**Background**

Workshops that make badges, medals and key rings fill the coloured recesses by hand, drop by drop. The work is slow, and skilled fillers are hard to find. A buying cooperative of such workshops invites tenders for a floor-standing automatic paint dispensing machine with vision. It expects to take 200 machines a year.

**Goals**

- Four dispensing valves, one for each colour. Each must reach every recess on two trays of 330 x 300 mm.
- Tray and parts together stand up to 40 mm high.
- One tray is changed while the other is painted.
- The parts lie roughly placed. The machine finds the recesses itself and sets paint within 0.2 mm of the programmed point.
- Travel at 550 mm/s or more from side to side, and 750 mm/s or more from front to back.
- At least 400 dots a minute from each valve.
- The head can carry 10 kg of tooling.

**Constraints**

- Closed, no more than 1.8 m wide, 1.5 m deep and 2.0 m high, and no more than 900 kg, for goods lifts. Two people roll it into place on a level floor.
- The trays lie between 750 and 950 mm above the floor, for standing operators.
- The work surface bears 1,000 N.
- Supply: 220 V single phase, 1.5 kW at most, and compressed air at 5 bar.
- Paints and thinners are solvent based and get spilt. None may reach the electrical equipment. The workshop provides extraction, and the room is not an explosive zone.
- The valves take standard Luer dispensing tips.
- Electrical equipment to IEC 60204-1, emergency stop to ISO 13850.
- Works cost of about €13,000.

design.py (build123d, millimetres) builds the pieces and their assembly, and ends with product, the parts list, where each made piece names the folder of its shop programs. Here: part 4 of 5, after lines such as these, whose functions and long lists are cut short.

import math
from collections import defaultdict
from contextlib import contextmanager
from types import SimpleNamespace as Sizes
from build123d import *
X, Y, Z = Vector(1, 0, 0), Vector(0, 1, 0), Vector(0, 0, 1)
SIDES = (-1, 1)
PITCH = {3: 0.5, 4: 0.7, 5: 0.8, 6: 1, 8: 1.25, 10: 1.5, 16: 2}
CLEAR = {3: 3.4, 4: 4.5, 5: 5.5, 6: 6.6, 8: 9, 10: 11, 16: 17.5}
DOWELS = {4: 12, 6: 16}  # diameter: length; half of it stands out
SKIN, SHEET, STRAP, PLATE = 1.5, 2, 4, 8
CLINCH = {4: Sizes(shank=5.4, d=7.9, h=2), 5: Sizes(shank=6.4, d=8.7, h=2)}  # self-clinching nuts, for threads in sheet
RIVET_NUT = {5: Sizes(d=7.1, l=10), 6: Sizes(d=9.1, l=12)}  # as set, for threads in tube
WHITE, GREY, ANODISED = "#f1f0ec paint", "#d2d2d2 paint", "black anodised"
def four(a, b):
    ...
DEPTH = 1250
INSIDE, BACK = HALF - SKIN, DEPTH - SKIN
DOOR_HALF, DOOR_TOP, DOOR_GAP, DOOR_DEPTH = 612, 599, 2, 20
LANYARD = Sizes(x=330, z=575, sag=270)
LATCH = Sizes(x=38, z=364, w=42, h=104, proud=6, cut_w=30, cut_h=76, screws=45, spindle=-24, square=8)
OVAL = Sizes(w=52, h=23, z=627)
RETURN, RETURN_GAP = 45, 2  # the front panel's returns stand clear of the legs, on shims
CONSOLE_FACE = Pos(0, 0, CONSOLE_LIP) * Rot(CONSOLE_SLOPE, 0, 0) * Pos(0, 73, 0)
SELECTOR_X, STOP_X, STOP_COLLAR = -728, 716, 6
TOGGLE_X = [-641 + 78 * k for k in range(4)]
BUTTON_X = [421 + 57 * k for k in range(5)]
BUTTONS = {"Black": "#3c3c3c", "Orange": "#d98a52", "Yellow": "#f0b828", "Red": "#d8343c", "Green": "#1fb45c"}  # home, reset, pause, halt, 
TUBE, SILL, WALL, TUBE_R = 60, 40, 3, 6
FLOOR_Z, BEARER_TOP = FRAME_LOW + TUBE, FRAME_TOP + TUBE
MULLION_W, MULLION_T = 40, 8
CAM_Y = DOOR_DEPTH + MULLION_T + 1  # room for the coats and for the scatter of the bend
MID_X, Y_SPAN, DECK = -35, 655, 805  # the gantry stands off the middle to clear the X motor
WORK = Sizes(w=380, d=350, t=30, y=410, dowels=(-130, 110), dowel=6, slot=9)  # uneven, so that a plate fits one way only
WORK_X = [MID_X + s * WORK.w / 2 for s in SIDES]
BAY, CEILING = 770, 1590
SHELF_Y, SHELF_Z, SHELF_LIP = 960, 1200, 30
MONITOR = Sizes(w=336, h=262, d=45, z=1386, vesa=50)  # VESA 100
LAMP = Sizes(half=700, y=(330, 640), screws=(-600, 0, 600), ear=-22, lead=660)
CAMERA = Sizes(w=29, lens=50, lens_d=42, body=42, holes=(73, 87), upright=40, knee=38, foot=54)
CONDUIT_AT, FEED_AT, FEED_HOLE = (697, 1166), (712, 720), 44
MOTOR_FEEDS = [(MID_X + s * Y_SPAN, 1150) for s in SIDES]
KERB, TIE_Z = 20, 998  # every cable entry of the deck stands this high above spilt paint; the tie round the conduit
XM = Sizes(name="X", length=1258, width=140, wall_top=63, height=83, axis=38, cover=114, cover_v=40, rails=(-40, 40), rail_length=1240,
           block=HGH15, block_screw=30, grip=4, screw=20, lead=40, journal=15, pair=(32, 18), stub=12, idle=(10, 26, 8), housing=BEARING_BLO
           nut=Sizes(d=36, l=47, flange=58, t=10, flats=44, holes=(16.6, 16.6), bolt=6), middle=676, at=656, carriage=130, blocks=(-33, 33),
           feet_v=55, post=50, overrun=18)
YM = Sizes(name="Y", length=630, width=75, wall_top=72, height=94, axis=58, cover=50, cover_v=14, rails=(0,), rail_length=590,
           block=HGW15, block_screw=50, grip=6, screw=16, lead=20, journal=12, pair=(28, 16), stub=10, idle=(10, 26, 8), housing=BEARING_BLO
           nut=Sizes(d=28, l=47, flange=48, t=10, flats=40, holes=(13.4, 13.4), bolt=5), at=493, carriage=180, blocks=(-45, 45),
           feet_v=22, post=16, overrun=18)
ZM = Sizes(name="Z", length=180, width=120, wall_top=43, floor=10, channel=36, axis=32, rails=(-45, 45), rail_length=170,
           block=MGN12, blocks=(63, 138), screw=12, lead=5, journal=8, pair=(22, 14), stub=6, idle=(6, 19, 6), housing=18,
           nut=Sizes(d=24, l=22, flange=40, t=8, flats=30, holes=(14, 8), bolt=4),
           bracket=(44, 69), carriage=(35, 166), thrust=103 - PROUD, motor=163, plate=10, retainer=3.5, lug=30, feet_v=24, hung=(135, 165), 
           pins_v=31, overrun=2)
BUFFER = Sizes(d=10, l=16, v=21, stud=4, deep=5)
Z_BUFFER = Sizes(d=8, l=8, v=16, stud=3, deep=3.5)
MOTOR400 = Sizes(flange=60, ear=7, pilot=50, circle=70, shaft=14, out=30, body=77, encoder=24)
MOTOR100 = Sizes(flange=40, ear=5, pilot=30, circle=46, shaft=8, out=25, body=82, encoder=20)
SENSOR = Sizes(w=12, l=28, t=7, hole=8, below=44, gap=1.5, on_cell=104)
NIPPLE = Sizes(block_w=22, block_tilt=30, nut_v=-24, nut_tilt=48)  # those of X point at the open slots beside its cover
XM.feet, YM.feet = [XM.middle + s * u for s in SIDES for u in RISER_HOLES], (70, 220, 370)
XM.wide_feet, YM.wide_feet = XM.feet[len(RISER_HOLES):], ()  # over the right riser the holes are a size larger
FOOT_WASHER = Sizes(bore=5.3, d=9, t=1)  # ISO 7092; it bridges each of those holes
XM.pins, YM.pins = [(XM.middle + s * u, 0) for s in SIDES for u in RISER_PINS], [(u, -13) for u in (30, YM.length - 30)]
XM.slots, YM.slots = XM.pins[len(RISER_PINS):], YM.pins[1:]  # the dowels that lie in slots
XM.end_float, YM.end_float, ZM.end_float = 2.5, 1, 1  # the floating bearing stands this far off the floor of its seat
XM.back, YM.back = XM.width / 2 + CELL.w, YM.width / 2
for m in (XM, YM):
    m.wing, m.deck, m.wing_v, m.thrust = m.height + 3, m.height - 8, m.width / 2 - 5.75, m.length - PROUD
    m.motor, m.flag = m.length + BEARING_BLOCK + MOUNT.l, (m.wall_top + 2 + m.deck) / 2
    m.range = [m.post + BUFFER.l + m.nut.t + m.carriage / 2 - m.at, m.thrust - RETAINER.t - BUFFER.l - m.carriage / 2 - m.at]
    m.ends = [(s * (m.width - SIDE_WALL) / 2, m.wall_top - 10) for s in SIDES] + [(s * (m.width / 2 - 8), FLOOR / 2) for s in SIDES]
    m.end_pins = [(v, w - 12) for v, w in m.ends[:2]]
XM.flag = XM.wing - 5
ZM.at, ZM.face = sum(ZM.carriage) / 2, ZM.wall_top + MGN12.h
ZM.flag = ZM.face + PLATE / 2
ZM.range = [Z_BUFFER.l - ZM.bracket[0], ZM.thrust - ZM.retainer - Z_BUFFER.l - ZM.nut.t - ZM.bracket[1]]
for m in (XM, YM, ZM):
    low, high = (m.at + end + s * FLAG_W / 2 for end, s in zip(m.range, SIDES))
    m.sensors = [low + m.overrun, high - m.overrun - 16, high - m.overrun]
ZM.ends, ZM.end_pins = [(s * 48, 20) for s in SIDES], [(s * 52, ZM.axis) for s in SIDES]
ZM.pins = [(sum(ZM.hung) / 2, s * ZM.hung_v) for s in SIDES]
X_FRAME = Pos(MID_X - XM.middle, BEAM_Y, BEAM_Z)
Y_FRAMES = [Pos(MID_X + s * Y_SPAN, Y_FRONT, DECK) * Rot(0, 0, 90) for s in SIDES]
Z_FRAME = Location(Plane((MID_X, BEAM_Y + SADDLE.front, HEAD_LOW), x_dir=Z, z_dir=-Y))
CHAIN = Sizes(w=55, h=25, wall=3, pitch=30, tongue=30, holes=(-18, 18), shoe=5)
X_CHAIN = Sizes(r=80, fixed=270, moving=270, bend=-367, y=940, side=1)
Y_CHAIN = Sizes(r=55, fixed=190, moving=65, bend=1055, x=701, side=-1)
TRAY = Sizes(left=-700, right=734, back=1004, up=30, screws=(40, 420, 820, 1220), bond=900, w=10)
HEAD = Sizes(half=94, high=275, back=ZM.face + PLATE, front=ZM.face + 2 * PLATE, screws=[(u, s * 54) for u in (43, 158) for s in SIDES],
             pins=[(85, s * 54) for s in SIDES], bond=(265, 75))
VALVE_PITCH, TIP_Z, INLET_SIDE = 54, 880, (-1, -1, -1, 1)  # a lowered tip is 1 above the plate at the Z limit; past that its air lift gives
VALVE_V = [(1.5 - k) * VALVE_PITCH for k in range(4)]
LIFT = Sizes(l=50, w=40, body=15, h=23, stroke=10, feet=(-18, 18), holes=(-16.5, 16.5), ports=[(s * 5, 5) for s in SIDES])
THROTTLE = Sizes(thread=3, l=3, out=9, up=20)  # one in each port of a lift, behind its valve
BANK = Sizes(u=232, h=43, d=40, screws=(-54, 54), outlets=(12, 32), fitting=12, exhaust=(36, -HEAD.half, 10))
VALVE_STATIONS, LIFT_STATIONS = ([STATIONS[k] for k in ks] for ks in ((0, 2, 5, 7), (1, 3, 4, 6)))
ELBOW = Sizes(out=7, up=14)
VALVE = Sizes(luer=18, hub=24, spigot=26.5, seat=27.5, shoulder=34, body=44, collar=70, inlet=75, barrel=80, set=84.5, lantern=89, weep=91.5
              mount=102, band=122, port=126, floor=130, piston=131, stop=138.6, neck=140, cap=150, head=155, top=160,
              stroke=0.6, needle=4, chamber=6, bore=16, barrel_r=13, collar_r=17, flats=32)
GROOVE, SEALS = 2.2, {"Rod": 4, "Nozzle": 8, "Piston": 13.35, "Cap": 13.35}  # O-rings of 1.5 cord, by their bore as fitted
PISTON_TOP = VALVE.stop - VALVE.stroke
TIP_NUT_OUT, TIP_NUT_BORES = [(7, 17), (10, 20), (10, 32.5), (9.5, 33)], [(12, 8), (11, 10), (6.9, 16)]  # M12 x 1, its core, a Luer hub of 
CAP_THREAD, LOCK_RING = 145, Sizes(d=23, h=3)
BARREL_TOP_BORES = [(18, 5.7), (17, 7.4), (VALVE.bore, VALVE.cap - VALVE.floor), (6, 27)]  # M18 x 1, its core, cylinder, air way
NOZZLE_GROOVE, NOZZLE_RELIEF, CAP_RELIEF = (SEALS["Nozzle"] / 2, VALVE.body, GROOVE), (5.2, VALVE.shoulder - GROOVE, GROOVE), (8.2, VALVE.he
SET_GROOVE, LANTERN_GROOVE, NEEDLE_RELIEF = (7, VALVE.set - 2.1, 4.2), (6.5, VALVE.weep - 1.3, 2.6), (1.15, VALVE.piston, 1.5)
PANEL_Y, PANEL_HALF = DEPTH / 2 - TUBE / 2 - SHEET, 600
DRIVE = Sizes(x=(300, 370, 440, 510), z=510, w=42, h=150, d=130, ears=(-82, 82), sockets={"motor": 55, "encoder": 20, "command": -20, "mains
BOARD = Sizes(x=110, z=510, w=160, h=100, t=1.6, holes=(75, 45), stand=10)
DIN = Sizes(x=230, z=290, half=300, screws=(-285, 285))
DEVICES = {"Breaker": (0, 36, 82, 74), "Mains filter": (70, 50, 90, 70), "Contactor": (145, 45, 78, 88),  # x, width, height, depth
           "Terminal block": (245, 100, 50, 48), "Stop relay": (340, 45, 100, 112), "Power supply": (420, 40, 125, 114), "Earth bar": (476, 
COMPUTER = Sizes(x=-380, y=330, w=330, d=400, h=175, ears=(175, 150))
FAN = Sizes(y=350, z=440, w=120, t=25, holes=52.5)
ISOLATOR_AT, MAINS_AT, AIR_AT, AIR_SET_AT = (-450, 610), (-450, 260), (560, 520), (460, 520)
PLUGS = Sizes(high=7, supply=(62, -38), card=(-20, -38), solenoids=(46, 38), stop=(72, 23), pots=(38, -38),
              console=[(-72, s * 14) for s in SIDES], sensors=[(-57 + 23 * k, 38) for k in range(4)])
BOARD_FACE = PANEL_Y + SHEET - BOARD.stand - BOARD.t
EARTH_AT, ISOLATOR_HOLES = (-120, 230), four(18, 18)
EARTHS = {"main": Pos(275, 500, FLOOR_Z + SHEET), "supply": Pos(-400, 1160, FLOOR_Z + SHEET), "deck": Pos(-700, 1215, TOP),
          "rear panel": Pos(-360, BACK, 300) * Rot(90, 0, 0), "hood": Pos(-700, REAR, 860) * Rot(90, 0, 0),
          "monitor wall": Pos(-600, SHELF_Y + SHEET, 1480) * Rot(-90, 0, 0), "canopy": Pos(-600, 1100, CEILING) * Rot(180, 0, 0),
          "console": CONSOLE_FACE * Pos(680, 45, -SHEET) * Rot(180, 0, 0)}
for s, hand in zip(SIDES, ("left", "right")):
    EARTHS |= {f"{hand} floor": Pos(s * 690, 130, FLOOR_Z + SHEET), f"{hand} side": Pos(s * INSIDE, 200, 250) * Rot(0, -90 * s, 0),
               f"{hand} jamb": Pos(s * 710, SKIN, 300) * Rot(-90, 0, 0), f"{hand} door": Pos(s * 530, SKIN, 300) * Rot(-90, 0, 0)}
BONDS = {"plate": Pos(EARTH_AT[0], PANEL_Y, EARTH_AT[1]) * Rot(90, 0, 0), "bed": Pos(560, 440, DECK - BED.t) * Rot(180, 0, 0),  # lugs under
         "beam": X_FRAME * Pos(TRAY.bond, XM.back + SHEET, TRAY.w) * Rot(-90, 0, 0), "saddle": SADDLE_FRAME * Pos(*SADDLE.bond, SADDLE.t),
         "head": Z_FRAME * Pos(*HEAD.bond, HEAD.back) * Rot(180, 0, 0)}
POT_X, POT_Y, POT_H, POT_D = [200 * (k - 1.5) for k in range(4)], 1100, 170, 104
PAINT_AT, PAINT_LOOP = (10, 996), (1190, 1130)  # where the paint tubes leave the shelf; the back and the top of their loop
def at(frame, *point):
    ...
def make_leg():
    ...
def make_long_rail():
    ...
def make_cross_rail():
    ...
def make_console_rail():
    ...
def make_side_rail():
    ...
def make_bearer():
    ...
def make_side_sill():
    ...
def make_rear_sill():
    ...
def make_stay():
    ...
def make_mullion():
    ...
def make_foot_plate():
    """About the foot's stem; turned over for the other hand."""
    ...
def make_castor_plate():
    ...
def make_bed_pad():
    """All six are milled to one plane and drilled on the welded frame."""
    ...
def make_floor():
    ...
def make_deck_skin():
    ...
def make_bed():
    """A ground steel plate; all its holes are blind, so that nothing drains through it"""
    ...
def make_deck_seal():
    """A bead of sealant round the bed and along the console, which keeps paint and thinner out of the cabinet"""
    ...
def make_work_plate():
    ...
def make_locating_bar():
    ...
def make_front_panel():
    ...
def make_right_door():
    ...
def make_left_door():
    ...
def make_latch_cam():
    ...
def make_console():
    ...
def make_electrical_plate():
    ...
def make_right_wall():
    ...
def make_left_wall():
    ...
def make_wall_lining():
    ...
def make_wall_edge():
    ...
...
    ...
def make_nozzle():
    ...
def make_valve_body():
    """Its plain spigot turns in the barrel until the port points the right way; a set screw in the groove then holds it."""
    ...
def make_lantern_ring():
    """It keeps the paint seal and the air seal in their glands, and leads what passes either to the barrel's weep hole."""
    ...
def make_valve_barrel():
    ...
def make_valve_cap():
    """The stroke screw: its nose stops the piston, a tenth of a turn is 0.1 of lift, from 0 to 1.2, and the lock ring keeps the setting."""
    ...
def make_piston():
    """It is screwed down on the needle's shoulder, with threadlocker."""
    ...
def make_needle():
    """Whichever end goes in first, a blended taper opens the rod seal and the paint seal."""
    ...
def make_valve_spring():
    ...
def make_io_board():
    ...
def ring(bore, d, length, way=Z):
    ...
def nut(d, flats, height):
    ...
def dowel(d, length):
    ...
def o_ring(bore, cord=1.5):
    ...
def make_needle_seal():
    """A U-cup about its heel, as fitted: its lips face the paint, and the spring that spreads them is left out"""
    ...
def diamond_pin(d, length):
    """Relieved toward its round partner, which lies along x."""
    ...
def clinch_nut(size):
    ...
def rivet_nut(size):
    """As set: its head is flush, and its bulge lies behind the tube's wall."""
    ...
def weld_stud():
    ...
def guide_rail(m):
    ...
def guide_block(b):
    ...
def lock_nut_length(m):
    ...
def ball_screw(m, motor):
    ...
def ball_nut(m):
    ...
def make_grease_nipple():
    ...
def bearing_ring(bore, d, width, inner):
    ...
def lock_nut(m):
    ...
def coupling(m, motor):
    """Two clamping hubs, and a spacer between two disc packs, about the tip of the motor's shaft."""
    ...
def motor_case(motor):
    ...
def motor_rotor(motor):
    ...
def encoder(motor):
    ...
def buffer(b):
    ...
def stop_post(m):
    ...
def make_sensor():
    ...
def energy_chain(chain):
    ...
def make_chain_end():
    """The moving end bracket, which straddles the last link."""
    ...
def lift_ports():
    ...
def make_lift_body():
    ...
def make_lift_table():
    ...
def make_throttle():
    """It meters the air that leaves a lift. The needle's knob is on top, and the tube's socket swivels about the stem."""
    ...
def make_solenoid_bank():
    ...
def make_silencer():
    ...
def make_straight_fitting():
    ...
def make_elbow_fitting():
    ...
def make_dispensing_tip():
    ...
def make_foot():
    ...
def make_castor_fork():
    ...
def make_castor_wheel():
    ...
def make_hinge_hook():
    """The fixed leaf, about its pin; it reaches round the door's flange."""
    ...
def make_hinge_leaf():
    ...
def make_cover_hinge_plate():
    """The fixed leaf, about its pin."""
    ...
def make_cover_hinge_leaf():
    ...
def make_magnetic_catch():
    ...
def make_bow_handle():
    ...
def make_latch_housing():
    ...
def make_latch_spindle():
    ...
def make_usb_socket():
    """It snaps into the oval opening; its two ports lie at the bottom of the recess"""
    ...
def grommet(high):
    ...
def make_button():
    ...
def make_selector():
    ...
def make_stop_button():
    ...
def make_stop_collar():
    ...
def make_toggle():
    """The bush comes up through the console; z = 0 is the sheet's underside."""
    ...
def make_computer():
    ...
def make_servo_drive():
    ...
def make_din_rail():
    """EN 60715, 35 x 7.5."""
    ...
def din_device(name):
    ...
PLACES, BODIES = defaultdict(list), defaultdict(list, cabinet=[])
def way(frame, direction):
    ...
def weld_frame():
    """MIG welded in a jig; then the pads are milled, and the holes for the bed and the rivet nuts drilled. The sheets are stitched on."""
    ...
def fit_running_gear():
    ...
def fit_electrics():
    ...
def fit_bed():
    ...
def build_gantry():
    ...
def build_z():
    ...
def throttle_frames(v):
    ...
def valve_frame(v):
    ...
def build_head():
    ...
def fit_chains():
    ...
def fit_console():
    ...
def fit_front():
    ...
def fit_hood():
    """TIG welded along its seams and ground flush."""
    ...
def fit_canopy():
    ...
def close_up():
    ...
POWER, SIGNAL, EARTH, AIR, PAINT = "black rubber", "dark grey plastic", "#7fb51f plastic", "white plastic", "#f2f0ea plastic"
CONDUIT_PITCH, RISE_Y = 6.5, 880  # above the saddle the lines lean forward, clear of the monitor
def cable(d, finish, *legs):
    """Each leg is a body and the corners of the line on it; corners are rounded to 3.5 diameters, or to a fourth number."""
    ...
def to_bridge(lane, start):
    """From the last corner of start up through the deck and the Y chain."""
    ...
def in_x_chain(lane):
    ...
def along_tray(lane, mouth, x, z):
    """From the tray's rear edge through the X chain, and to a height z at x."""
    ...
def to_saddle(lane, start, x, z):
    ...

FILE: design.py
def from_drive(k, socket, side):
    """Out of a drive's socket and round the plate's end at x = side."""
    x, y, z = DRIVE.x[k], PANEL_Y - DRIVE.d - 8, DRIVE.z + DRIVE.sockets[socket]
    return [(x, y, z), (x, y - 90 + 10 * k, z), (side, y - 90 + 10 * k, z), (side, PANEL_Y + 60, z)]


def board_plug(spot):
    return BOARD.x + spot[0], BOARD_FACE - PLUGS.high, BOARD.z + spot[1]


def from_board(k, side):
    """Out of a plug on the board, in front of the drives, and round the plate's end."""
    (x, _, z), y = board_plug([*PLUGS.sensors, PLUGS.solenoids, PLUGS.pots][k]), 350 - 7 * k
    return [(x, BOARD_FACE, z), (x, y, z), (side, y, z), (side, PANEL_Y + 60, z)]


def from_computer(k):
    x, y, z = COMPUTER.x - 120 + 20 * k, COMPUTER.y + COMPUTER.d / 2, FLOOR_Z + 40 + 15 * k
    return [(x, y, z), (x, y + 42, z), (-PANEL_HALF - 40, y + 42, z), (-PANEL_HALF - 40, PANEL_Y + 120, z)]


def up_conduit(k, low, high):
    x, y = CONDUIT_AT[0] + CONDUIT_PITCH * (k % 3 - 1), CONDUIT_AT[1] + CONDUIT_PITCH * (k // 3 - 1)
    return [(x, y, low), (x, y, high)]


def terminal(name, end, shift=0):
    """A device's upper (1) or lower (-1) terminal, and the corner beyond it."""
    x, _, h, d = DEVICES[name]
    return [(x + shift, PANEL_Y - 0.45 * d, DIN.z + end * h / 2), (x + shift, PANEL_Y - 0.45 * d, DIN.z + end * (95 + abs(shift) / 2))]


def motor_socket(frame, m, motor, turn, name):
    u = motor.body + {"motor": -12, "encoder": 10}[name]
    return at(frame * Pos(m.motor, 0, m.axis) * Rot(turn, 0, 0), u, motor.flange / 2 + 8, 0)


def sensor_leads(m, frame, side, body):
    """The leads from sensor to sensor, and where the common cable leaves the last one."""
    tails, half = [at(frame * spot, 0, SENSOR.t / 2, 3 - SENSOR.hole) for spot in sensor_spots(m, side)], way(frame, X) * SENSOR.w / 2
    return [cable(3, SIGNAL, (body, [a + half, b - half])) for a, b in zip(tails, tails[1:])], tails[-1] + half


def fixed_cable(d, finish, *corners):
    return cable(d, finish, ("cabinet", corners))


def mains_cables():
    (x, z), switch = MAINS_AT, Vector(ISOLATOR_AT[0], BACK - 50, ISOLATOR_AT[1])
    front, out = PANEL_Y - DRIVE.d - 8, -PANEL_HALF - 70
    breaker = terminal("Breaker", 1)
    lines = [fixed_cable(9, POWER, (x, DEPTH + 90, 5), (x, DEPTH + 90, z), (x, DEPTH - 115, z), (x, DEPTH - 115, switch.Z - 5), switch - Z * 5),
             fixed_cable(8, POWER, switch + Z * 5, (x, 900, switch.Z + 5), (out, 800, breaker[1][2]), (out, 490, breaker[1][2]), (0, 490, breaker[1][2]), *breaker[::-1])]
    for a, b, end, shift in (("Breaker", "Mains filter", -1, 0), ("Mains filter", "Contactor", 1, -12), ("Mains filter", "Terminal block", 1, -22),
                             ("Terminal block", "Power supply", -1, 12), ("Power supply", "Stop relay", 1, 0), ("Stop relay", "Contactor", -1, 0),
                             ("Stop relay", "Contactor", -1, -16)):  # the coil, and the mirror contact
        corners = terminal(a, end, shift) + terminal(b, end, shift)[::-1]
        lines += [fixed_cable(3, finish, *[Vector(c) + Y * 2 * s for c in corners]) for s, finish in zip(SIDES, ("brown plastic", "blue plastic"))]
    for k, drive in enumerate(DRIVE.x):
        start, y, z = terminal("Contactor", 1, 6.5 * k - 1), front - 45 - 7 * (3 - k), DRIVE.z + DRIVE.sockets["mains"]
        lines.append(fixed_cable(6.5, POWER, *start, (start[1][0], y, start[1][2]), (drive, y, start[1][2]), (drive, y, z), (drive, front, z)))
    start, back = terminal("Terminal block", -1, -30), COMPUTER.y + COMPUTER.d / 2
    lines.append(fixed_cable(6.5, POWER, *start, (COMPUTER.x + 140, *start[1][1:]), (COMPUTER.x + 140, back, start[1][2])))
    for s in SIDES:
        start = terminal("Power supply", 1, 14 * s)
        lines.append(fixed_cable(3, POWER, *start, (start[1][0], FAN.y + 30, start[1][2]), (s * (INSIDE - 70), FAN.y + 45, FAN.z - 52), (s * (INSIDE - FAN.t), FAN.y + 45, FAN.z - 52)))
    for name, shift, plug, level in (("Power supply", -7, PLUGS.supply, 420), ("Stop relay", -20, PLUGS.stop, 413)):
        start, (x, _, z) = terminal(name, 1, shift)[0], board_plug(plug)
        lines.append(fixed_cable(4, POWER, start, (*start[:2], level), (x, start[1], level), (x, start[1], z), (x, BOARD_FACE, z)))
    for k, drive in enumerate(DRIVE.x):  # quick stop and safe torque off; the last also feeds the Z brake
        x, y, z = Vector(terminal("Stop relay", 1, 10 * k - 12)[0]) - Y * (10 + 5 * k)
        lines.append(fixed_cable(4, POWER, (x, y, z), (x, y, 405), (drive, y, 405), (drive, y, DRIVE.z - DRIVE.h / 2)))
    return lines


def lug(name, toward):
    spot = (EARTHS | BONDS)[name]
    start = at(spot, 0, 0, 2) + toward * 5
    return [start, start + toward * 20 + way(spot, Z) * 12]


def earth_bar_wires():
    """One to each unit on mains, to the cord's stud, the frame, the plate and the bed, and one through both chains to the beam, the saddle and the head."""
    below = lambda shift: terminal("Earth bar", -1, shift)
    low, side = below(24)[1][2], PANEL_HALF + 20
    lines = [fixed_cable(3, EARTH, *below(shift), *terminal(name, -1, to)[::-1])
             for name, shift, to in (("Mains filter", -16, 18), ("Terminal block", -8, -40), ("Power supply", 0, 0))]
    lines += [fixed_cable(3, EARTH, *below(-24), (EARTH_AT[0] + 70, *below(-24)[1][1:]), *lug("plate", X)[::-1]),
              fixed_cable(3, EARTH, *below(12), *lug("main", X)[::-1]),
              fixed_cable(3, EARTH, *below(24), (side, PANEL_Y - 20, low), (side, PANEL_Y + 60, low), *lug("supply", -Y)[::-1])]
    for k, drive in enumerate(DRIVE.x):
        start, (x, y, z) = terminal("Earth bar", 1, 8 * k - 24)
        lines.append(fixed_cable(3, EARTH, start, (x, y, z), (drive - 12, y, z), (drive - 12, y, DRIVE.z - DRIVE.h / 2)))
    (start, (x, y, z)), bed = terminal("Earth bar", 1, 12), lug("bed", Y)
    lines.append(fixed_cable(3, EARTH, start, (x, y, z), (bed[1].X, bed[1].Y, z), *bed[::-1]))
    start, (x, y, z) = terminal("Earth bar", 1, 24)
    cabinet, (_, (mouth,)) = to_bridge(0, [start, (x, y, z), (side, y, z), (side, PANEL_Y + 60, z)])
    lines.append(cable(3, EARTH, cabinet, ("bridge", [mouth, mouth - Y * 20, mouth + (-42, -76, 16), *lug("beam", X)[::-1]])))
    (fixed, (end,)), saddle, head = in_x_chain(9), lug("saddle", Y), lug("head", -Z)
    lines.append(cable(3, EARTH, ("bridge", [*lug("beam", -X), fixed[0] + X * 60, *fixed]), ("saddle", [end, (saddle[1].X, end.Y, end.Z), *saddle[::-1]])))
    return lines + [cable(3, EARTH, ("saddle", [*lug("saddle", -Y), (*head[1] + (0, 150, -15), 30)]), ("head", [(*head[1] + (0, 70, 15), 30), *head[::-1]]))]


def earth_wires():
    bond = lambda a, a_way, b, b_way: fixed_cable(3, EARTH, *lug(a, a_way), *lug(b, b_way)[::-1])
    lines = [fixed_cable(3, EARTH, (MAINS_AT[0] + 3, BACK - 6, MAINS_AT[1]), (MAINS_AT[0] + 12, BACK - 70, MAINS_AT[1]), *lug("supply", -X)[::-1]),
             bond("supply", X, "rear panel", -Z), bond("deck", X, "hood", -Z), bond("monitor wall", Z, "canopy", -Y), bond("right floor", -X, "console", -X)]
    for s, hand in zip(SIDES, ("left", "right")):
        lines += [bond(f"{hand} floor", Y, f"{hand} side", -Z), bond(f"{hand} floor", -Y, f"{hand} jamb", -Z)]
        jamb, door = lug(f"{hand} jamb", Z), lug(f"{hand} door", Z)
        lines.append(cable(3, EARTH, ("cabinet", [*jamb, jamb[1] + (-s * 40, 70, 30)]), (f"{hand} door", [door[1] + (s * 20, 70, 30), *door[::-1]])))
    return lines


def door_lanyards():
    lines, y, low = [], DOOR_DEPTH + MULLION_T / 2, LANYARD.z - LANYARD.sag
    for s, hand in zip(SIDES, ("left", "right")):
        lines.append(cable(2, "stainless steel", ("cabinet", [(s * (MULLION_W / 2 + 1), y, LANYARD.z - 3.5), (s * 90, y, low, 100)]),
                           (f"{hand} door", [(s * (LANYARD.x - 70), 10, low, 100), (s * LANYARD.x, SKIN + 2, LANYARD.z - 3.5)])))
    return lines


def control_cables():
    lines, card = [], Vector(COMPUTER.x + COMPUTER.w / 2, 300, FLOOR_Z + 140)
    ends = [(x, PANEL_Y - DRIVE.d - 8, DRIVE.z + DRIVE.sockets["command"]) for x in DRIVE.x] + [board_plug(PLUGS.card)]
    for k, (x, y, z) in enumerate(ends):
        start = card - Y * 12 * k
        lines.append(fixed_cable(6, SIGNAL, start, (x, start.Y, start.Z), (x, start.Y, z), (x, y, z)))
    usb = Vector(-OVAL.w / 2, 10, OVAL.z)
    lines.append(fixed_cable(5, SIGNAL, usb, usb - X * 44, (usb.X - 44, 200, usb.Z), (usb.X - 44, 200, card.Z), (card.X, 200, card.Z)))
    left = [(SELECTOR_X, -42)] + [(x, -14 - SHEET) for x in TOGGLE_X]
    right = [(x, -42) for x in reversed(BUTTON_X)]
    for s, row in zip(SIDES, (left, right)):
        for (a, a_deep), (b, b_deep) in zip(row, row[1:]):
            loop = (a - 3 * s, a_deep), (a - 3 * s, -66), (b + 3 * s, -66), (b + 3 * s, b_deep)
            for y, finish in ((-3, SIGNAL), (3, "blue plastic")):  # the signals, and their common return
                lines.append(fixed_cable(3, finish, *[at(CONSOLE_FACE, x, y, z) for x, z in loop]))
        x, deep = row[-1]
        low, plug = at(CONSOLE_FACE, x - 3 * s, 0, -200), board_plug(PLUGS.console[s > 0])
        lines.append(fixed_cable(4, SIGNAL, at(CONSOLE_FACE, x - 3 * s, 0, deep), low, (plug[0], low.Y + 40, plug[2]), plug))
    relay = DEVICES["Stop relay"]
    for x, deep, z in ((STOP_X, STOP_COLLAR - 42, DIN.z), (BUTTON_X[1], -42, DIN.z - 12)):  # the mushroom, and the reset button
        low = at(CONSOLE_FACE, x, 0, -250)
        lines.append(fixed_cable(5, SIGNAL, at(CONSOLE_FACE, x, 0, deep), low, (relay[0], low.Y + 30, z), (relay[0], PANEL_Y - relay[3], z)))
    return lines


def hood_cables():
    inside = CEILING + SHEET
    start, y, z = from_computer(0), CONDUIT_AT[1] + CONDUIT_PITCH, CEILING - 4  # over the pots, which come out to the rear
    lines = [fixed_cable(6, POWER, *start, *up_conduit(6, start[-1][2], z), (0, y, z), (0, y, MONITOR.z), (0, SHELF_Y, MONITOR.z))]
    start, y = from_computer(3), CONDUIT_AT[1]
    lines.append(fixed_cable(4, SIGNAL, *start, *up_conduit(3, start[-1][2], z), (8, y, z), (8, y, MONITOR.z), (8, SHELF_Y, MONITOR.z)))
    for k, x in enumerate(WORK_X):
        start, z = from_computer(1 + k), inside + 130 + 10 * k
        lines.append(fixed_cable(5, SIGNAL, *start, *up_conduit(7 + k, start[-1][2], z), (x, WORK.y, z), (x, WORK.y, inside + CAMERA.lens + CAMERA.body)))
    start, z = terminal("Power supply", -1, -12), inside + 40
    lines.append(fixed_cable(4, POWER, *start, (640, *start[1][1:]), *up_conduit(5, start[1][2], z), (LAMP.lead, LAMP.y[1] + 3, z), (LAMP.lead, LAMP.y[1] + 3, CEILING)))
    lines.append(fixed_cable(4, POWER, *[(LAMP.lead, y, h) for y, h in ((LAMP.y[1] - 3, CEILING), (LAMP.y[1] - 3, z), (LAMP.y[0], z), (LAMP.y[0], CEILING))]))
    return lines


def axis_cables():
    lines, kinds = [], (("motor", 7, POWER), ("encoder", 6, SIGNAL))
    for k, (s, frame, (x, y)) in enumerate(zip(SIDES, Y_FRAMES, MOTOR_FEEDS)):
        for n, (name, d, finish) in enumerate(kinds):
            start, end = from_drive(k, name, 625 + 10 * k), motor_socket(frame, YM, MOTOR400, 90, name)
            lane, top = y + 10 * (1 - n), end.Z + 58 - 12 * n
            lines.append(fixed_cable(d, finish, *start, (x, lane, start[-1][2]), (x, lane, top), (x, end.Y, top), end))
        leads, end = sensor_leads(YM, frame, -s, "cabinet")
        start, lane = from_board(k, 612 + 6 * k), y - 10
        lines += leads + [fixed_cable(4, SIGNAL, *start, (x, lane, start[-1][2]), (x, lane, end.Z), (end.X, lane, end.Z), end)]
    for n, (name, d, finish) in enumerate(kinds):
        cabinet, (_, mouth) = to_bridge(9 + 2 * n, from_drive(2, name, 650))
        end = motor_socket(X_FRAME, XM, MOTOR400, 0, name)
        lines.append(cable(d, finish, cabinet, ("bridge", [*mouth, mouth[0] - Y * 25, end + Y * 55, end])))
        end = motor_socket(Z_FRAME, ZM, MOTOR100, -90, name)
        lines.append(cable(d, finish, *to_saddle(8 - 2 * n, from_drive(3, name, 665), end.X, end.Z), ("saddle", [end])))
    leads, end = sensor_leads(XM, X_FRAME, 1, "bridge")
    cabinet, (_, mouth) = to_bridge(10, from_board(2, 680))
    lines += leads + [cable(4, SIGNAL, cabinet, ("bridge", [*mouth, mouth[0] - Y * 70, end + (140, 26, 10), end + (50, 0, 2), end]))]
    leads, end = sensor_leads(ZM, Z_FRAME, -1, "saddle")
    lines += leads + [cable(4, SIGNAL, *to_saddle(7, from_board(3, 690), end.X, 1115), ("saddle", [(end.X, end.Y, 1115), end]))]
    return lines


def head_lines():
    """Air, solenoid signals and paint; the loops above the head take up the Z stroke."""
    bank, lines = Z_FRAME * Pos(BANK.u, 0, HEAD.front), []
    (x, z), outlet = AIR_AT, Vector(AIR_SET_AT[0] + 25, DEPTH + 28, AIR_SET_AT[1])
    to_head, to_pots = (Vector(x + s * 6.5, BACK - 30, z) for s in SIDES)
    lines.append(fixed_cable(6, AIR, outlet, outlet + X * 24, (x - 45, DEPTH + 75, z), (x, DEPTH + 75, z), (x, BACK + 14, z)))
    for lane, start, finish, v in ((4, [to_head, (to_head.X, 850, z)], AIR, LIFT_STATIONS[1]), (5, from_board(4, 700), SIGNAL, LIFT_STATIONS[2])):
        end = at(bank, BANK.h, v, 10)
        lines.append(cable(6, finish, *to_saddle(lane, start, end.X + 12, 1215), ("saddle", [(end.X + 12, 830, 1215)]), ("head", [(end.X, end.Y, 1215), end])))
    lid = SHELF_Z + SHEET + POT_H
    for d, finish, start, k, high in ((6, AIR, [to_pots, to_pots - Y * 60], 2, lid + 6), (4, SIGNAL, from_board(5, 710), 0, lid + 44)):
        feed, rise = [Vector(px, POT_Y + 25, high) for px in reversed(POT_X)], up_conduit(k, Vector(start[-1]).Z, high)
        lines.append(fixed_cable(d, finish, *start, *rise, feed[0] + X * 90, feed[0] + X * 15))
        lines += [fixed_cable(d, finish, a - X * 15, b + X * 15) for a, b in zip(feed, feed[1:])]
    for k, (v, (dx, dy)) in enumerate(zip(VALVE_V, ((12, 5), (4, -5), (-4, 5), (-12, -5)))):
        frame, lift, high = valve_frame(v), f"lift {k + 1}", lid + 60 + 8 * k
        inlet = at(frame, INLET_SIDE[k] * (VALVE.flats / 2 + ELBOW.out), 0, VALVE.inlet + ELBOW.up)
        bow, knee = {-1: (14, 85), 1: (30, 14)}[INLET_SIDE[k]]
        # Paint stays above the deck: it drops through the shelf, and a loop behind the bridge takes up the Y stroke
        x, y, low = PAINT_AT[0] + dx, PAINT_AT[1] + dy, in_x_chain(k)[0][0].Z
        drop = [(POT_X[k], POT_Y - 25, lid + 16), (POT_X[k], POT_Y - 25, high), (x, y, high, 30), (x, y, PAINT_LOOP[1], 30), (x, *PAINT_LOOP, 80)]
        bridge, saddle = along_tray(k, Vector(x, TRAY.back, low), MID_X - 24 + 20 * k, top := 1232 - 8 * (k % 2))
        lines.append(cable(4, PAINT, ("cabinet", drop), ("bridge", [(x, PAINT_LOOP[0], low, 80)]), bridge, saddle, ("saddle", [Vector(saddle[1][-1]) - Y * 60]),
                           (lift, [(inlet.X + bow, inlet.Y - 8, top, 50), (*inlet + (bow, -8, knee + 58), 80), (*inlet + Z * knee, 60), inlet])))
        ports = at(frame, VALVE.flats / 2 + ELBOW.out, 0, VALVE.port + ELBOW.up), at(frame, 0, 0, VALVE.top + 12)
        for w, end, throttle in zip(BANK.outlets, ports, throttle_frames(v)):
            # The valve's two air tubes arch over the front of the bank, so that the lift's stroke only bends them
            start, front = at(bank, BANK.h + BANK.fitting, VALVE_STATIONS[k], w), end.Y - 30
            arch = start.Z + 30
            lines.append(cable(4, AIR, ("head", [start, (start.X, start.Y, arch)]), (lift, [(end.X, front, arch), (end.X, front, end.Z + 65, 40), end + Z * 22, end])))
            start, end = at(bank, -6, LIFT_STATIONS[k], w), at(throttle, THROTTLE.out, 0, THROTTLE.up)
            lines.append(cable(4, "black plastic", ("head", [start, start - Z * 20, end + Z * 20, end])))
    return lines


# ---------------------------------------------------------------- list of pieces

def made(material, finish, *names):
    return {name: {"folder": name.lower().replace(" ", "_"), "material": material, "finish": finish} for name in names}


def bought(what, finish, grams, *threads, **more):
    return {"bought": what, "finish": finish, "grams": grams, **({"threads": sum(threads, [])} if threads else {}), **more}


def threads(male, d, points, direction, length, pitch=None):
    return [{"male": male, "d": d, "pitch": pitch or PITCH[d], "from": list(p), "to": list(Vector(p) + direction * length)} for p in points]


def made_pieces():
    pieces = {
        **made("mild steel S235", WHITE, "Leg", "Long rail", "Cross rail", "Console rail", "Side rail", "Bearer", "Side sill", "Rear sill", "Stay",
               "Mullion", "Foot plate", "Castor plate", "Bed pad", "Hood post"),
        **made("mild steel S235", "#c9c8d0 paint", "Bed"),
        **made("steel DC01", GREY, "Front panel", "Left door", "Right door", "Side panel", "Rear panel", "Fascia", "Left gable", "Right gable", "Roof", "Ceiling",
               "Stiffener"),
        **made("steel DC01", WHITE, "Floor", "Deck skin", "Console", "Left wall", "Right wall", "Wall lining", "Wall edge", "Wall reveal", "Rear wall",
               "Rear hatch", "Upper cover", "Cover rib", "Monitor wall", "Pot rack", "Hand guard", "Port lid"),
        **made("steel DC01", "black paint", "Chain tray", "Camera bracket"),
        **made("mild steel S235", "black paint", "Chain arm"),
        **made("steel DC01", "zinc steel", "Flag", "X flag"),
        **made("mild steel S235", "zinc steel", "Latch cam"),
        **made("galvanised steel DX51D", "zinc steel", "Electrical plate"),
        **made("stainless steel 304", "stainless steel", "Locating bar"),
        **made("aluminium 6063-T6", ANODISED, "X body", "Y body", "Saddle"),
        **made("aluminium 6063-T6", "#84858c anodised", "X cover", "Y cover"),
        **made("aluminium 6061-T6", ANODISED, "Work plate", "X end plate", "Y end plate", "X bearing block", "Y bearing block", "X carriage", "Y carriage",
               "Retainer", "Motor mount", "Riser", "Z body", "Z end plate", "Z bearing block", "Z motor plate", "Z retainer", "Z nut bracket", "Z carriage",
               "Head plate", "Cradle"),
        **made("aluminium 6061-T6", "aluminium", "Valve barrel", "Tip nut"),
        **made("stainless steel 303", "stainless steel", "Valve body", "Nozzle", "Needle", "Valve cap"),
        **made("brass C360", "brass", "Piston", "Lantern ring"),
        **made("stainless steel 304", "stainless steel", "Valve spring"),
        **made("FR4", "green plastic", "IO board")}
    fine = lambda male, d, z, length: threads(male, d, [(0, 0, z)], Z, length, 1)
    pieces["Nozzle"]["threads"] = fine(True, 10, VALVE.body + GROOVE, 4.8) + fine(True, 12, VALVE.spigot, 5.3)
    pieces["Tip nut"]["threads"] = fine(False, 12, TIP_NUT_OUT[-1][1], -8)
    pieces["Valve body"]["threads"] = fine(False, 10, VALVE.body + GROOVE, 6.8)
    pieces["Valve barrel"]["threads"] = fine(False, 18, VALVE.cap, -BARREL_TOP_BORES[0][1])
    pieces["Valve cap"]["threads"] = fine(True, 18, CAP_THREAD, CAP_RELIEF[1] - CAP_THREAD)
    pieces["Piston"]["threads"] = threads(False, 3, [(0, 0, PISTON_TOP)], -Z, PISTON_TOP - VALVE.piston)
    pieces["Needle"]["threads"] = threads(True, 3, [(0, 0, PISTON_TOP)], -Z, PISTON_TOP - VALVE.piston - NEEDLE_RELIEF[2])
    return pieces


def motion_pieces():
    pieces = {}
    for m, guide, rail, runner, spindle, pair in ((XM, "HGH15CA", 1800, 180, 3100, "7002"), (YM, "HGW15CC", 840, 170, 1000, "7001"), (ZM, "MGN12C", 110, 34, 110, "708")):
        unit = f"linear guide {guide}, rail {m.rail_length} long with two sealed blocks"
        pieces[f"{m.name} rail"] = bought(unit, "steel", rail)
        pieces[f"{m.name} guide block"] = bought(unit, "steel", runner, threads(False, m.block.bolt, [(u, v, m.block.h) for u, v in four(*m.block.holes)], -Z, m.block.deep))
        unit = f"ball screw {m.screw} x {m.lead} with flanged nut and machined ends"
        pieces[f"{m.name} ball screw"] = bought(unit, "steel", spindle, threads(True, m.journal, [(m.thrust + m.pair[1] - 1, 0, 0)], X, lock_nut_length(m) + 2, 1))
        pieces[f"{m.name} ball nut"] = bought(unit, "steel", {20: 390, 16: 240, 12: 100}[m.screw])
        for side in ("inner", "outer"):
            pieces[f"{m.name} thrust {side} ring"] = bought(f"angular contact ball bearing pair {pair} DF, sealed", "steel", round(m.journal ** 2 / {"inner": 11, "outer": 5}[side]))
        pieces[f"{m.name} lock nut"] = bought(f"precision lock nut M{m.journal}x1 with locking screw", "blackened steel", m.journal, threads(False, m.journal, [(0, 0, 0)], X, lock_nut_length(m), 1))
        pieces[f"{m.name} coupling"] = bought(f"double disc coupling with clamp hubs, {m.stub} to {8 if m is ZM else 14}", "aluminium", 20 if m is ZM else 110)
    pieces["X guide block"]["threads"] += [thread for s in SIDES for thread in threads(False, 4, [(s * XM.block.l / 2, 0, NIPPLE.block_w)], X * -s, 5)]
    pieces["X ball nut"]["threads"] = threads(False, 4, [(-XM.nut.t, NIPPLE.nut_v, 0)], X, 5)
    for size, motor, unit, grams in ((400, MOTOR400, "medium-inertia AC servo motor 220 V 400 W 1.27 N m with encoder", (850, 250, 100)),
                                     (100, MOTOR100, "AC servo motor 220 V 100 W 0.32 N m with encoder and 24 V brake", (420, 110, 40))):
        for part, finish, mass in zip(("stator", "rotor", "encoder"), ("#e6e6e8 paint", "steel", "dark grey plastic"), grams):
            pieces[f"Servo {size} {part}"] = bought(unit, finish, mass)
    for name, b in (("Buffer", BUFFER), ("Z buffer", Z_BUFFER)):
        pieces[name] = bought(f"polyurethane buffer {b.d} x {b.l} with M{b.stud} stud", "#d8a020 plastic", 3, threads(True, b.stud, [(0, 0, 0)], -Z, b.deep))
    for name, chain, grams in (("X", X_CHAIN, 400), ("Y", Y_CHAIN, 240)):
        unit = f"energy chain 19 x 49, R{chain.r}, its end brackets with brass inserts and tie combs"
        pieces[f"{name} chain"] = bought(unit, "#2a2c30 plastic", grams, material="PA6-GF30")
        pieces[f"{name} chain end"] = bought(unit, "#2a2c30 plastic", 16, threads(False, 4, [(0, v, 0) for v in CHAIN.holes], Z, CHAIN.shoe))
    lift = "pneumatic slide table cylinder, twin bore 8, stroke 10, with M3 ports"
    return pieces | {
        **{f"{name} {side} ring": {"bought": size} for name, size in (("Floating", "BEARING 6000"), ("Z floating", "BEARING 626")) for side in ("inner", "outer")},
        **{f"{m.name} stop post": bought(f"hexagon spacer M4 x {m.post}, male and female", "zinc steel", round(0.42 * m.post),
                                         threads(True, 4, [(0, 0, 0)], -Z, 6), threads(False, 4, [(0, 0, m.post)], -Z, 8)) for m in (XM, YM)},
        "Sensor": bought("flat inductive proximity sensor 24 V NPN, range 4", "black plastic", 15),
        "Home sensor": bought("flat inductive proximity sensor 24 V NPN, range 4, second frequency", "black plastic", 15),  # it stands close beside a limit
        "Grease nipple": bought("grease nipple M4, 90 degrees, on a swivel", "zinc steel", 3, threads(True, 4, [(0, 0, 0)], -X, 4)),
        "Lift body": bought(lift, ANODISED, 95, threads(False, 4, [(u, 0, 0) for u in LIFT.feet], Z, 6.5),
                            threads(False, THROTTLE.thread, lift_ports(), -X, THROTTLE.l + 1)),
        "Lift table": bought(lift, ANODISED, 55, threads(False, 3, [(0, v, LIFT.h) for v in LIFT.holes], -Z, 6.5))}

def fluid_pieces():
    return {
        "Solenoid bank": bought("manifold with eight 5/2 solenoid valves 24 V 0.4 W", "#ececec plastic", 620,
                                threads(False, 4, [(BANK.h / 2, v, 0) for v in BANK.screws], Z, 8), threads(False, 10, [BANK.exhaust], Y, 8, 1)),
        "Throttle": bought("meter-out speed controller M3 with gasket and swivel socket, for 4 mm tube", "black plastic", 4,
                           threads(True, THROTTLE.thread, [(0, 0, 0)], -Z, THROTTLE.l)),
        "Silencer": bought("exhaust silencer M10x1", "brass", 35, threads(True, 10, [(0, 0, 0)], -Z, 6, 1)),
        "Straight fitting": bought("push-in fitting M5 with gasket, for 4 mm tube", "white plastic", 4, threads(True, 5, [(0, 0, 0)], -Z, 4)),
        "Elbow fitting": bought("stainless swivel elbow M5 with PTFE gasket, for 4 mm tube", "stainless steel", 7, threads(True, 5, [(0, 0, 0)], -X, 4)),
        "Dispensing tip": bought("Luer dispensing tip, 20 gauge, 1/4 inch", "#b99a7a plastic", 0.3, material="PP"),
        "Needle seal": bought("spring-energised PTFE rod seal 4 x 7 x 2.1", "white plastic", 0.1, material="PTFE"),
        "Nozzle seal": {"bought": "ORING 8x1.5", "material": "rubber FFKM"},
        **{f"{name} seal": {"bought": f"ORING {int(SEALS[name])}x1.5", "material": "rubber NBR"} for name in ("Rod", "Piston", "Cap")},  # in PTFE grease
        "Lock ring": bought("knurled lock ring M18x1", "stainless steel", 4, threads(False, 18, [(0, 0, 0)], Z, LOCK_RING.h, 1)),
        "Deck seal": bought("solvent-resistant polysulphide sealant", "#d2d2d2 rubber", 28, material="rubber"),
        "Paint pot": bought("stainless pressure pot 1 l with outlet cock, gauge, relief valve and electronic regulator 24 V 2 W, RS-485, venting when off", "stainless steel", 1900),
        "Air branch": bought("bulkhead push-in Y fitting M16x1.5 for 6 mm tube", "chrome", 35, threads(True, 16, [(0, 0, 0)], Z, 14, 1.5)),
        "Air set": bought("air filter regulator with gauge and shut-off valve", "aluminium", 450, threads(False, 4, [(s * 17, 0, 0) for s in SIDES], Y, 10))}


def electric_pieces():
    bush, isolator = threads(True, 22, [(0, 0, 0)], -Z, 14, 1), "rotary mains isolator switch 250 V 20 A with padlockable handle"
    return {
        "Computer": bought("industrial computer 220 V 150 W with four-axis motion card", "dark grey paint", 9000),
        "Servo drive": bought("AC servo drive 220 V 400 W, 2.8 A rated and 9 A peak, with braking resistor, quick stop and safe torque off", "black plastic", 850),
        "DIN rail": bought("DIN rail 35 x 7.5, 600 long", "zinc steel", 200),
        "Breaker": bought("two-pole circuit breaker 220 V C10", "white plastic", 220),
        "Mains filter": bought("mains filter 250 V 16 A", "zinc steel", 400),
        "Contactor": bought("contactor 18 A with mirror contact, coil 24 V", "grey plastic", 490),
        "Terminal block": bought("terminal block, 16 ways, 24 A", "grey plastic", 160),
        "Stop relay": bought("two-channel safety relay 24 V, three instant contacts and two delayed by 0.2 s", "yellow plastic", 320),
        "Earth bar": bought("earth bar for DIN rail, 14 ways", "brass", 110),
        "Power supply": bought("power supply 220 V to 24 V 120 W", "aluminium", 600),
        "Earth lug": bought("earth ring terminal M4", "brass", 0.5),
        "Toothed washer": bought("toothed lock washer M4", "zinc steel", 0.14),
        "Fan": bought("axial fan 120 mm 24 V 3 W", "black plastic", 180, threads(False, 4, [(x, y, 0) for x, y in four(FAN.holes, FAN.holes)], Z, FAN.t)),
        "Monitor": bought("15 inch touch monitor 12 V 15 W, VESA 100", "#3a3f42 plastic", 2400, threads(False, 4, [(x, 0, z) for x, z in four(MONITOR.vesa, MONITOR.vesa)], -Y, 10)),
        "Lamp": bought("LED batten with diffuser and plug 24 V 20 W", "white plastic", 450, material="aluminium 6063-T6"),
        "Camera": bought("20 megapixel one-inch GigE camera with 16 mm C-mount lens", "black plastic", 230, threads(False, 3, [(0, CAMERA.w / 2, z) for z in CAMERA.holes], -Y, 5.5)),
        **{f"{colour} button": bought(f"{colour.lower()} push button switch 16 mm 24 V", f"{shade} plastic", 15, threads(True, 16, [(0, 0, 0)], -Z, 14, 1))
           for colour, shade in BUTTONS.items()},
        "Selector": bought("selector switch 22 mm 24 V", "black plastic", 40, bush),
        "Isolator": bought(isolator, "grey plastic", 90, threads(False, 4, [(x, y, 0) for x, y in ISOLATOR_HOLES], -Z, 10)),
        "Isolator handle": bought(isolator, "red plastic", 30),
        "Earth stud": bought("earth weld stud M4x8 with 12 mm contact flange", "steel", 1.6, threads(True, 4, [(0, 0, 1)], Z, 7), material="mild steel S235"),
        "Stop button": bought("emergency stop switch 22 mm, two NC contacts", "#d8343c plastic", 60, bush),
        "Stop collar": bought("emergency stop legend collar", "yellow plastic", 8),
        "Ring nut": bought("ring nut M22x1", "black plastic", 3, threads(False, 22, [(0, 0, 0)], Z, 5, 1)),
        "Button nut": bought("ring nut M16x1", "black plastic", 1, threads(False, 16, [(0, 0, 0)], Z, 5, 1)),
        "Toggle": bought("toggle switch 24 V 3 A", "chrome", 9, threads(True, 6, [(0, 0, 0)], Z, 9, 0.75)),
        "Toggle nut": {"bought": "ISO4035 M6x0.75"},
        "Gland": {"bought": "GLAND M16"},
        "Gland nut": bought("gland lock nut M16x1.5", "black plastic", 2, threads(False, 16, [(0, 0, 0)], Z, 5, 1.5))}


def hardware_pieces():
    castor, hinge, latch = "swivel castor 76 mm, 200 kg", "concealed weld-on hinge with removable pin", "flush quarter-turn key latch with detent"
    kinds = {"Cap": "ISO4762", "Button": "ISO7380", "Set": "ISO4026"}
    return {
        **{name: {"bought": f"{standard} {name.split()[2]}", "finish": "zinc steel"} for kind, standard in kinds.items() for name in PLACES if name.startswith(f"{kind} screw")},
        **{f"Nut M{d}": {"bought": f"ISO4032 M{d}"} for d in (4, 16)},
        **{f"Clinch nut M{d}": {"bought": f"CLINCH M{d}"} for d in CLINCH},
        **{f"Rivet nut M{d}": bought(f"steel rivet nut M{d}, small countersunk head", "zinc steel", d - 3.5,
                                    threads(False, d, [(0, 0, -n.l)], Z, n.l - WALL - 1.5), set=True) for d, n in RIVET_NUT.items()},
        "Weld nut": bought("weld nut DIN 929 M16", WHITE, 29, threads(False, 16, [(0, 0, 0)], Z, 13), material="mild steel S235"),
        **{f"Washer M{d}": {"bought": f"ISO7089 M{d}"} for d in (6, 8)},
        "Washer M5": bought("small steel washer ISO 7092, 5.3 x 9 x 1, 300 HV", "zinc steel", 0.33),
        "Panel shim": bought("laminated shim washer 5.5 x 12, peeled to suit", "stainless steel", 1.4),
        "Standoff": {"bought": "STANDOFF M3x10"},
        "Diamond pin 4": bought(f"diamond locating pin 4 m6 x {DOWELS[4]}, hardened and ground", "steel", 1),
        **{f"Dowel {d}": {"bought": f"ISO2338 {d}x{length}"} for d, length in DOWELS.items()},
        "Foot": bought("levelling foot M16, 104 across, 1500 kg", "#2c332e plastic", 620, threads(True, 16, [(0, 0, 40)], Z, 100), material="steel"),
        "Castor fork": bought(castor, "blackened steel", 560), "Castor wheel": bought(castor, "black plastic", 170),
        "Hinge hook": bought(hinge, GREY, 60, material="mild steel S235"), "Hinge leaf": bought(hinge, GREY, 35, material="mild steel S235"),
        "Latch housing": bought(latch, "chrome", 160, threads(False, 3, [(0, 0, s * LATCH.screws) for s in SIDES], -Y, 5.3)),
        "Latch spindle": bought(latch, "chrome", 30, threads(False, 5, [(0, CAM_Y + STRAP - 0.5, 0)], -Y, 11.5)),
        "Lanyard stud": bought("weld stud M4x8 with 12 mm flange", "steel", 1.6, threads(True, 4, [(0, 0, 1)], Z, 7), material="mild steel S235"),
        "Lanyard eye": bought("swaged M4 eye of a 2 mm wire rope lanyard", "stainless steel", 0.4),
        **{f"Cover hinge {half}": bought("weld-on butt hinge 50 with removable pin", WHITE, grams, material="mild steel S235") for half, grams in (("plate", 55), ("leaf", 35))},
        "Magnetic catch": bought("press-in magnetic catch, 15 N", "zinc steel", 4),
        "Bow handle": bought("bow handle, 96 between its M4 threads", "aluminium", 40, threads(False, 4, handle_holes(0, 0), Y, 12)),
        "USB socket": bought("snap-in twin USB socket 52 x 23 with lead, 5 V", "black plastic", 20, material="PA6"),
        "Cable tie": bought("cable tie 5 mm", "white plastic", 0.7, material="PA6"),
        "Cable entry": bought("cable grommet 44 with a 20 mm collar", "white rubber", 15, material="rubber"),
        "Conduit": bought("corrugated conduit 37 with snap-in fitting", "black plastic", 110, material="PA6"),
        "Grommet": bought("cable grommet 44", "black rubber", 4, material="rubber")}


def copies(name, piece):
    return [spot * piece for spot in PLACES[name]]


if __name__ == "__main__":
    for stage in (weld_frame, fit_running_gear, fit_bed, fit_electrics, build_gantry, build_z, build_head, fit_chains,
                  fit_console, fit_front, fit_hood, fit_canopy, close_up):
        stage()

    assembly = Compound(children=[
        *copies("Cross rail", make_cross_rail()),  # Cross rail
        *copies("Long rail", make_long_rail()),  # Long rail
        *copies("Side rail", make_side_rail()),  # Side rail
        *copies("Leg", make_leg()),  # Leg
        *copies("Foot plate", make_foot_plate()),  # Foot plate
        *copies("Weld nut", nut(16, 24, 13)),  # Weld nut
        *copies("Castor plate", make_castor_plate()),  # Castor plate
        *copies("Floor", make_floor()),  # Floor
        *copies("Clinch nut M4", clinch_nut(4)),  # Clinch nut M4
        *copies("Earth stud", weld_stud()),  # Earth stud
        *copies("Earth lug", ring(4.3, 10, 1)),  # Earth lug
        *copies("Toothed washer", ring(4.3, 8, 0.5)),  # Toothed washer
        *copies("Nut M4", nut(4, 7, 3.2)),  # Nut M4
        *copies("Console rail", make_console_rail()),  # Console rail
        *copies("Stay", make_stay()),  # Stay
        *copies("Mullion", make_mullion()),  # Mullion
        *copies("Bearer", make_bearer()),  # Bearer
        *copies("Bed pad", make_bed_pad()),  # Bed pad
        *copies("Side sill", make_side_sill()),  # Side sill
        *copies("Rear sill", make_rear_sill()),  # Rear sill
        *copies("Rivet nut M6", rivet_nut(6)),  # Rivet nut M6
        *copies("Deck skin", make_deck_skin()),  # Deck skin
        *copies("Rivet nut M5", rivet_nut(5)),  # Rivet nut M5
        *copies("Castor fork", make_castor_fork()),  # Castor fork
        *copies("Castor wheel", make_castor_wheel()),  # Castor wheel
        *copies("Foot", make_foot()),  # Foot
        *copies("Nut M16", nut(16, 24, 14.8)),  # Nut M16
        *copies("Electrical plate", make_electrical_plate()),  # Electrical plate
        *copies("Standoff", ring(3, 4.2, BOARD.stand)),  # Standoff
        *copies("IO board", make_io_board()),  # IO board
        *copies("Servo drive", make_servo_drive()),  # Servo drive
        *copies("DIN rail", make_din_rail()),  # DIN rail
        *copies("Breaker", din_device("Breaker")),  # Breaker
        *copies("Mains filter", din_device("Mains filter")),  # Mains filter
        *copies("Contactor", din_device("Contactor")),  # Contactor
        *copies("Terminal block", din_device("Terminal block")),  # Terminal block
        *copies("Stop relay", din_device("Stop relay")),  # Stop relay
        *copies("Power supply", din_device("Power supply")),  # Power supply
        *copies("Earth bar", din_device("Earth bar")),  # Earth bar
        *copies("Computer", make_computer()),  # Computer
        *copies("Cable entry", grommet(KERB)),  # Cable entry
        *copies("Bed", make_bed()),  # Bed
        *copies("Washer M8", ring(8.4, 16, 1.6)),  # Washer M8
        *copies("Dowel 6", dowel(6, DOWELS[6])),  # Dowel 6
        *copies("Work plate", make_work_plate()),  # Work plate
        *copies("Locating bar", make_locating_bar()),  # Locating bar
        *copies("Y body", make_y_body()),  # Y body
        *copies("Y rail", guide_rail(YM)),  # Y rail
        *copies("Y guide block", guide_block(YM.block)),  # Y guide block
        *copies("Y carriage", make_y_carriage()),  # Y carriage
        *copies("Y ball screw", ball_screw(YM, MOTOR400)),  # Y ball screw
        *copies("Y ball nut", ball_nut(YM)),  # Y ball nut
        *copies("Dowel 4", dowel(4, DOWELS[4])),  # Dowel 4
        *copies("Diamond pin 4", diamond_pin(4, DOWELS[4])),  # Diamond pin 4
        *copies("Y bearing block", make_y_bearing_block()),  # Y bearing block
        *copies("Y thrust inner ring", bearing_ring(YM.journal, *YM.pair, inner=True)),  # Y thrust inner ring
        *copies("Y thrust outer ring", bearing_ring(YM.journal, *YM.pair, inner=False)),  # Y thrust outer ring
        *copies("Retainer", make_retainer()),  # Retainer
        *copies("Buffer", buffer(BUFFER)),  # Buffer
        *copies("Y end plate", make_y_end_plate()),  # Y end plate
        *copies("Floating inner ring", bearing_ring(*XM.idle, inner=True)),  # Floating inner ring
        *copies("Floating outer ring", bearing_ring(*XM.idle, inner=False)),  # Floating outer ring
        *copies("Y stop post", stop_post(YM)),  # Y stop post
        *copies("Y lock nut", lock_nut(YM)),  # Y lock nut
        *copies("Y coupling", coupling(YM, MOTOR400)),  # Y coupling
        *copies("Motor mount", make_motor_mount()),  # Motor mount
        *copies("Servo 400 stator", motor_case(MOTOR400)),  # Servo 400 stator
        *copies("Servo 400 rotor", motor_rotor(MOTOR400)),  # Servo 400 rotor
        *copies("Servo 400 encoder", encoder(MOTOR400)),  # Servo 400 encoder
        *copies("Y cover", make_y_cover()),  # Y cover
        *copies("Sensor", make_sensor()),  # Sensor
        *copies("Home sensor", make_sensor()),  # Home sensor
        *copies("Flag", make_flag()),  # Flag
        *copies("Riser", make_riser()),  # Riser
        *copies("X body", make_x_body()),  # X body
        *copies("X rail", guide_rail(XM)),  # X rail
        *copies("X guide block", guide_block(XM.block)),  # X guide block
        *copies("X carriage", make_x_carriage()),  # X carriage
        *copies("X ball screw", ball_screw(XM, MOTOR400)),  # X ball screw
        *copies("X ball nut", ball_nut(XM)),  # X ball nut
        *copies("Grease nipple", make_grease_nipple()),  # Grease nipple
        *copies("X bearing block", make_x_bearing_block()),  # X bearing block
        *copies("X thrust inner ring", bearing_ring(XM.journal, *XM.pair, inner=True)),  # X thrust inner ring
        *copies("X thrust outer ring", bearing_ring(XM.journal, *XM.pair, inner=False)),  # X thrust outer ring
        *copies("X end plate", make_x_end_plate()),  # X end plate
        *copies("X stop post", stop_post(XM)),  # X stop post
        *copies("X lock nut", lock_nut(XM)),  # X lock nut
        *copies("X coupling", coupling(XM, MOTOR400)),  # X coupling
        *copies("Washer M5", ring(FOOT_WASHER.bore, FOOT_WASHER.d, FOOT_WASHER.t)),  # Washer M5
        *copies("X cover", make_x_cover()),  # X cover
        *copies("X flag", make_x_flag()),  # X flag
        *copies("Chain tray", make_chain_tray()),  # Chain tray
        *copies("Saddle", make_saddle()),  # Saddle
        *copies("Z body", make_z_body()),  # Z body
        *copies("Z rail", guide_rail(ZM)),  # Z rail
        *copies("Z guide block", guide_block(ZM.block)),  # Z guide block
        *copies("Z bearing block", make_z_bearing_block()),  # Z bearing block
        *copies("Z thrust inner ring", bearing_ring(ZM.journal, *ZM.pair, inner=True)),  # Z thrust inner ring
        *copies("Z thrust outer ring", bearing_ring(ZM.journal, *ZM.pair, inner=False)),  # Z thrust outer ring
        *copies("Z retainer", make_z_retainer()),  # Z retainer
        *copies("Z buffer", buffer(Z_BUFFER)),  # Z buffer
        *copies("Z nut bracket", make_z_nut_bracket()),  # Z nut bracket
        *copies("Z ball screw", ball_screw(ZM, MOTOR100)),  # Z ball screw
        *copies("Z ball nut", ball_nut(ZM)),  # Z ball nut
        *copies("Z lock nut", lock_nut(ZM)),  # Z lock nut
        *copies("Z coupling", coupling(ZM, MOTOR100)),  # Z coupling
        *copies("Z end plate", make_z_end_plate()),  # Z end plate
        *copies("Z floating inner ring", bearing_ring(*ZM.idle, inner=True)),  # Z floating inner ring
        *copies("Z floating outer ring", bearing_ring(*ZM.idle, inner=False)),  # Z floating outer ring
        *copies("Z motor plate", make_z_motor_plate()),  # Z motor plate
        *copies("Servo 100 stator", motor_case(MOTOR100)),  # Servo 100 stator
        *copies("Servo 100 rotor", motor_rotor(MOTOR100)),  # Servo 100 rotor
        *copies("Servo 100 encoder", encoder(MOTOR100)),  # Servo 100 encoder
        *copies("Z carriage", make_z_carriage()),  # Z carriage
        *copies("Head plate", make_head_plate()),  # Head plate
        *copies("Lift body", make_lift_body()),  # Lift body
        *copies("Lift table", make_lift_table()),  # Lift table
        *copies("Throttle", make_throttle()),  # Throttle
        *copies("Solenoid bank", make_solenoid_bank()),  # Solenoid bank
        *copies("Silencer", make_silencer()),  # Silencer
        *copies("Valve barrel", make_valve_barrel()),  # Valve barrel
        *copies("Rod seal", o_ring(SEALS["Rod"])),  # Rod seal
        *copies("Lantern ring", make_lantern_ring()),  # Lantern ring
        *copies("Valve body", make_valve_body()),  # Valve body
        *copies("Needle seal", make_needle_seal()),  # Needle seal
        *copies("Piston", make_piston()),  # Piston
        *copies("Needle", make_needle()),  # Needle
        *copies("Piston seal", o_ring(SEALS["Piston"])),  # Piston seal
        *copies("Valve spring", make_valve_spring()),  # Valve spring
        *copies("Valve cap", make_valve_cap()),  # Valve cap
        *copies("Lock ring", ring(18, LOCK_RING.d, LOCK_RING.h)),  # Lock ring
        *copies("Cap seal", o_ring(SEALS["Cap"])),  # Cap seal
        *copies("Nozzle", make_nozzle()),  # Nozzle
        *copies("Nozzle seal", o_ring(SEALS["Nozzle"])),  # Nozzle seal
        *copies("Dispensing tip", make_dispensing_tip()),  # Dispensing tip
        *copies("Tip nut", make_tip_nut()),  # Tip nut
        *copies("Straight fitting", make_straight_fitting()),  # Straight fitting
        *copies("Elbow fitting", make_elbow_fitting()),  # Elbow fitting
        *copies("Cradle", make_cradle()),  # Cradle
        *copies("Chain arm", make_chain_arm()),  # Chain arm
        *copies("X chain", energy_chain(X_CHAIN)),  # X chain
        *copies("X chain end", make_chain_end()),  # X chain end
        *copies("Y chain", energy_chain(Y_CHAIN)),  # Y chain
        *copies("Y chain end", make_chain_end()),  # Y chain end
        *copies("Console", make_console()),  # Console
        *copies("Clinch nut M5", clinch_nut(5)),  # Clinch nut M5
        *copies("Stiffener", make_stiffener()),  # Stiffener
        *copies("Stop collar", make_stop_collar()),  # Stop collar
        *copies("Selector", make_selector()),  # Selector
        *copies("Ring nut", nut(22, 27, 5)),  # Ring nut
        *copies("Black button", make_button()),  # Black button
        *copies("Button nut", nut(16, 20, 5)),  # Button nut
        *copies("Orange button", make_button()),  # Orange button
        *copies("Yellow button", make_button()),  # Yellow button
        *copies("Red button", make_button()),  # Red button
        *copies("Green button", make_button()),  # Green button
        *copies("Stop button", make_stop_button()),  # Stop button
        *copies("Toggle", make_toggle()),  # Toggle
        *copies("Toggle nut", nut(6, 10, 3.2)),  # Toggle nut
        *copies("Deck seal", make_deck_seal()),  # Deck seal
        *copies("Lanyard eye", ring(4.3, 7.5, 1.5)),  # Lanyard eye
        *copies("Front panel", make_front_panel()),  # Front panel
        *copies("Cover rib", make_cover_rib()),  # Cover rib
        *copies("Hinge hook", make_hinge_hook()),  # Hinge hook
        *copies("Hinge leaf", make_hinge_leaf()),  # Hinge leaf
        *copies("Left door", make_left_door()),  # Left door
        *copies("Lanyard stud", weld_stud()),  # Lanyard stud
        *copies("Right door", make_right_door()),  # Right door
        *copies("Latch housing", make_latch_housing()),  # Latch housing
        *copies("Latch spindle", make_latch_spindle()),  # Latch spindle
        *copies("USB socket", make_usb_socket()),  # USB socket
        *copies("Panel shim", ring(CLEAR[5], 12, RETURN_GAP)),  # Panel shim
        *copies("Latch cam", make_latch_cam()),  # Latch cam
        *copies("Rear wall", make_rear_wall()),  # Rear wall
        *copies("Magnetic catch", make_magnetic_catch()),  # Magnetic catch
        *copies("Bow handle", make_bow_handle()),  # Bow handle
        *copies("Cover hinge plate", make_cover_hinge_plate()),  # Cover hinge plate
        *copies("Cover hinge leaf", make_cover_hinge_leaf()),  # Cover hinge leaf
        *copies("Left wall", make_left_wall()),  # Left wall
        *copies("Wall edge", make_wall_edge()),  # Wall edge
        *copies("Wall reveal", make_wall_reveal()),  # Wall reveal
        *copies("Wall lining", make_wall_lining()),  # Wall lining
        *copies("Hood post", make_hood_post()),  # Hood post
        *copies("Right wall", make_right_wall()),  # Right wall
        *copies("Monitor wall", make_monitor_wall()),  # Monitor wall
        *copies("Pot rack", make_pot_rack()),  # Pot rack
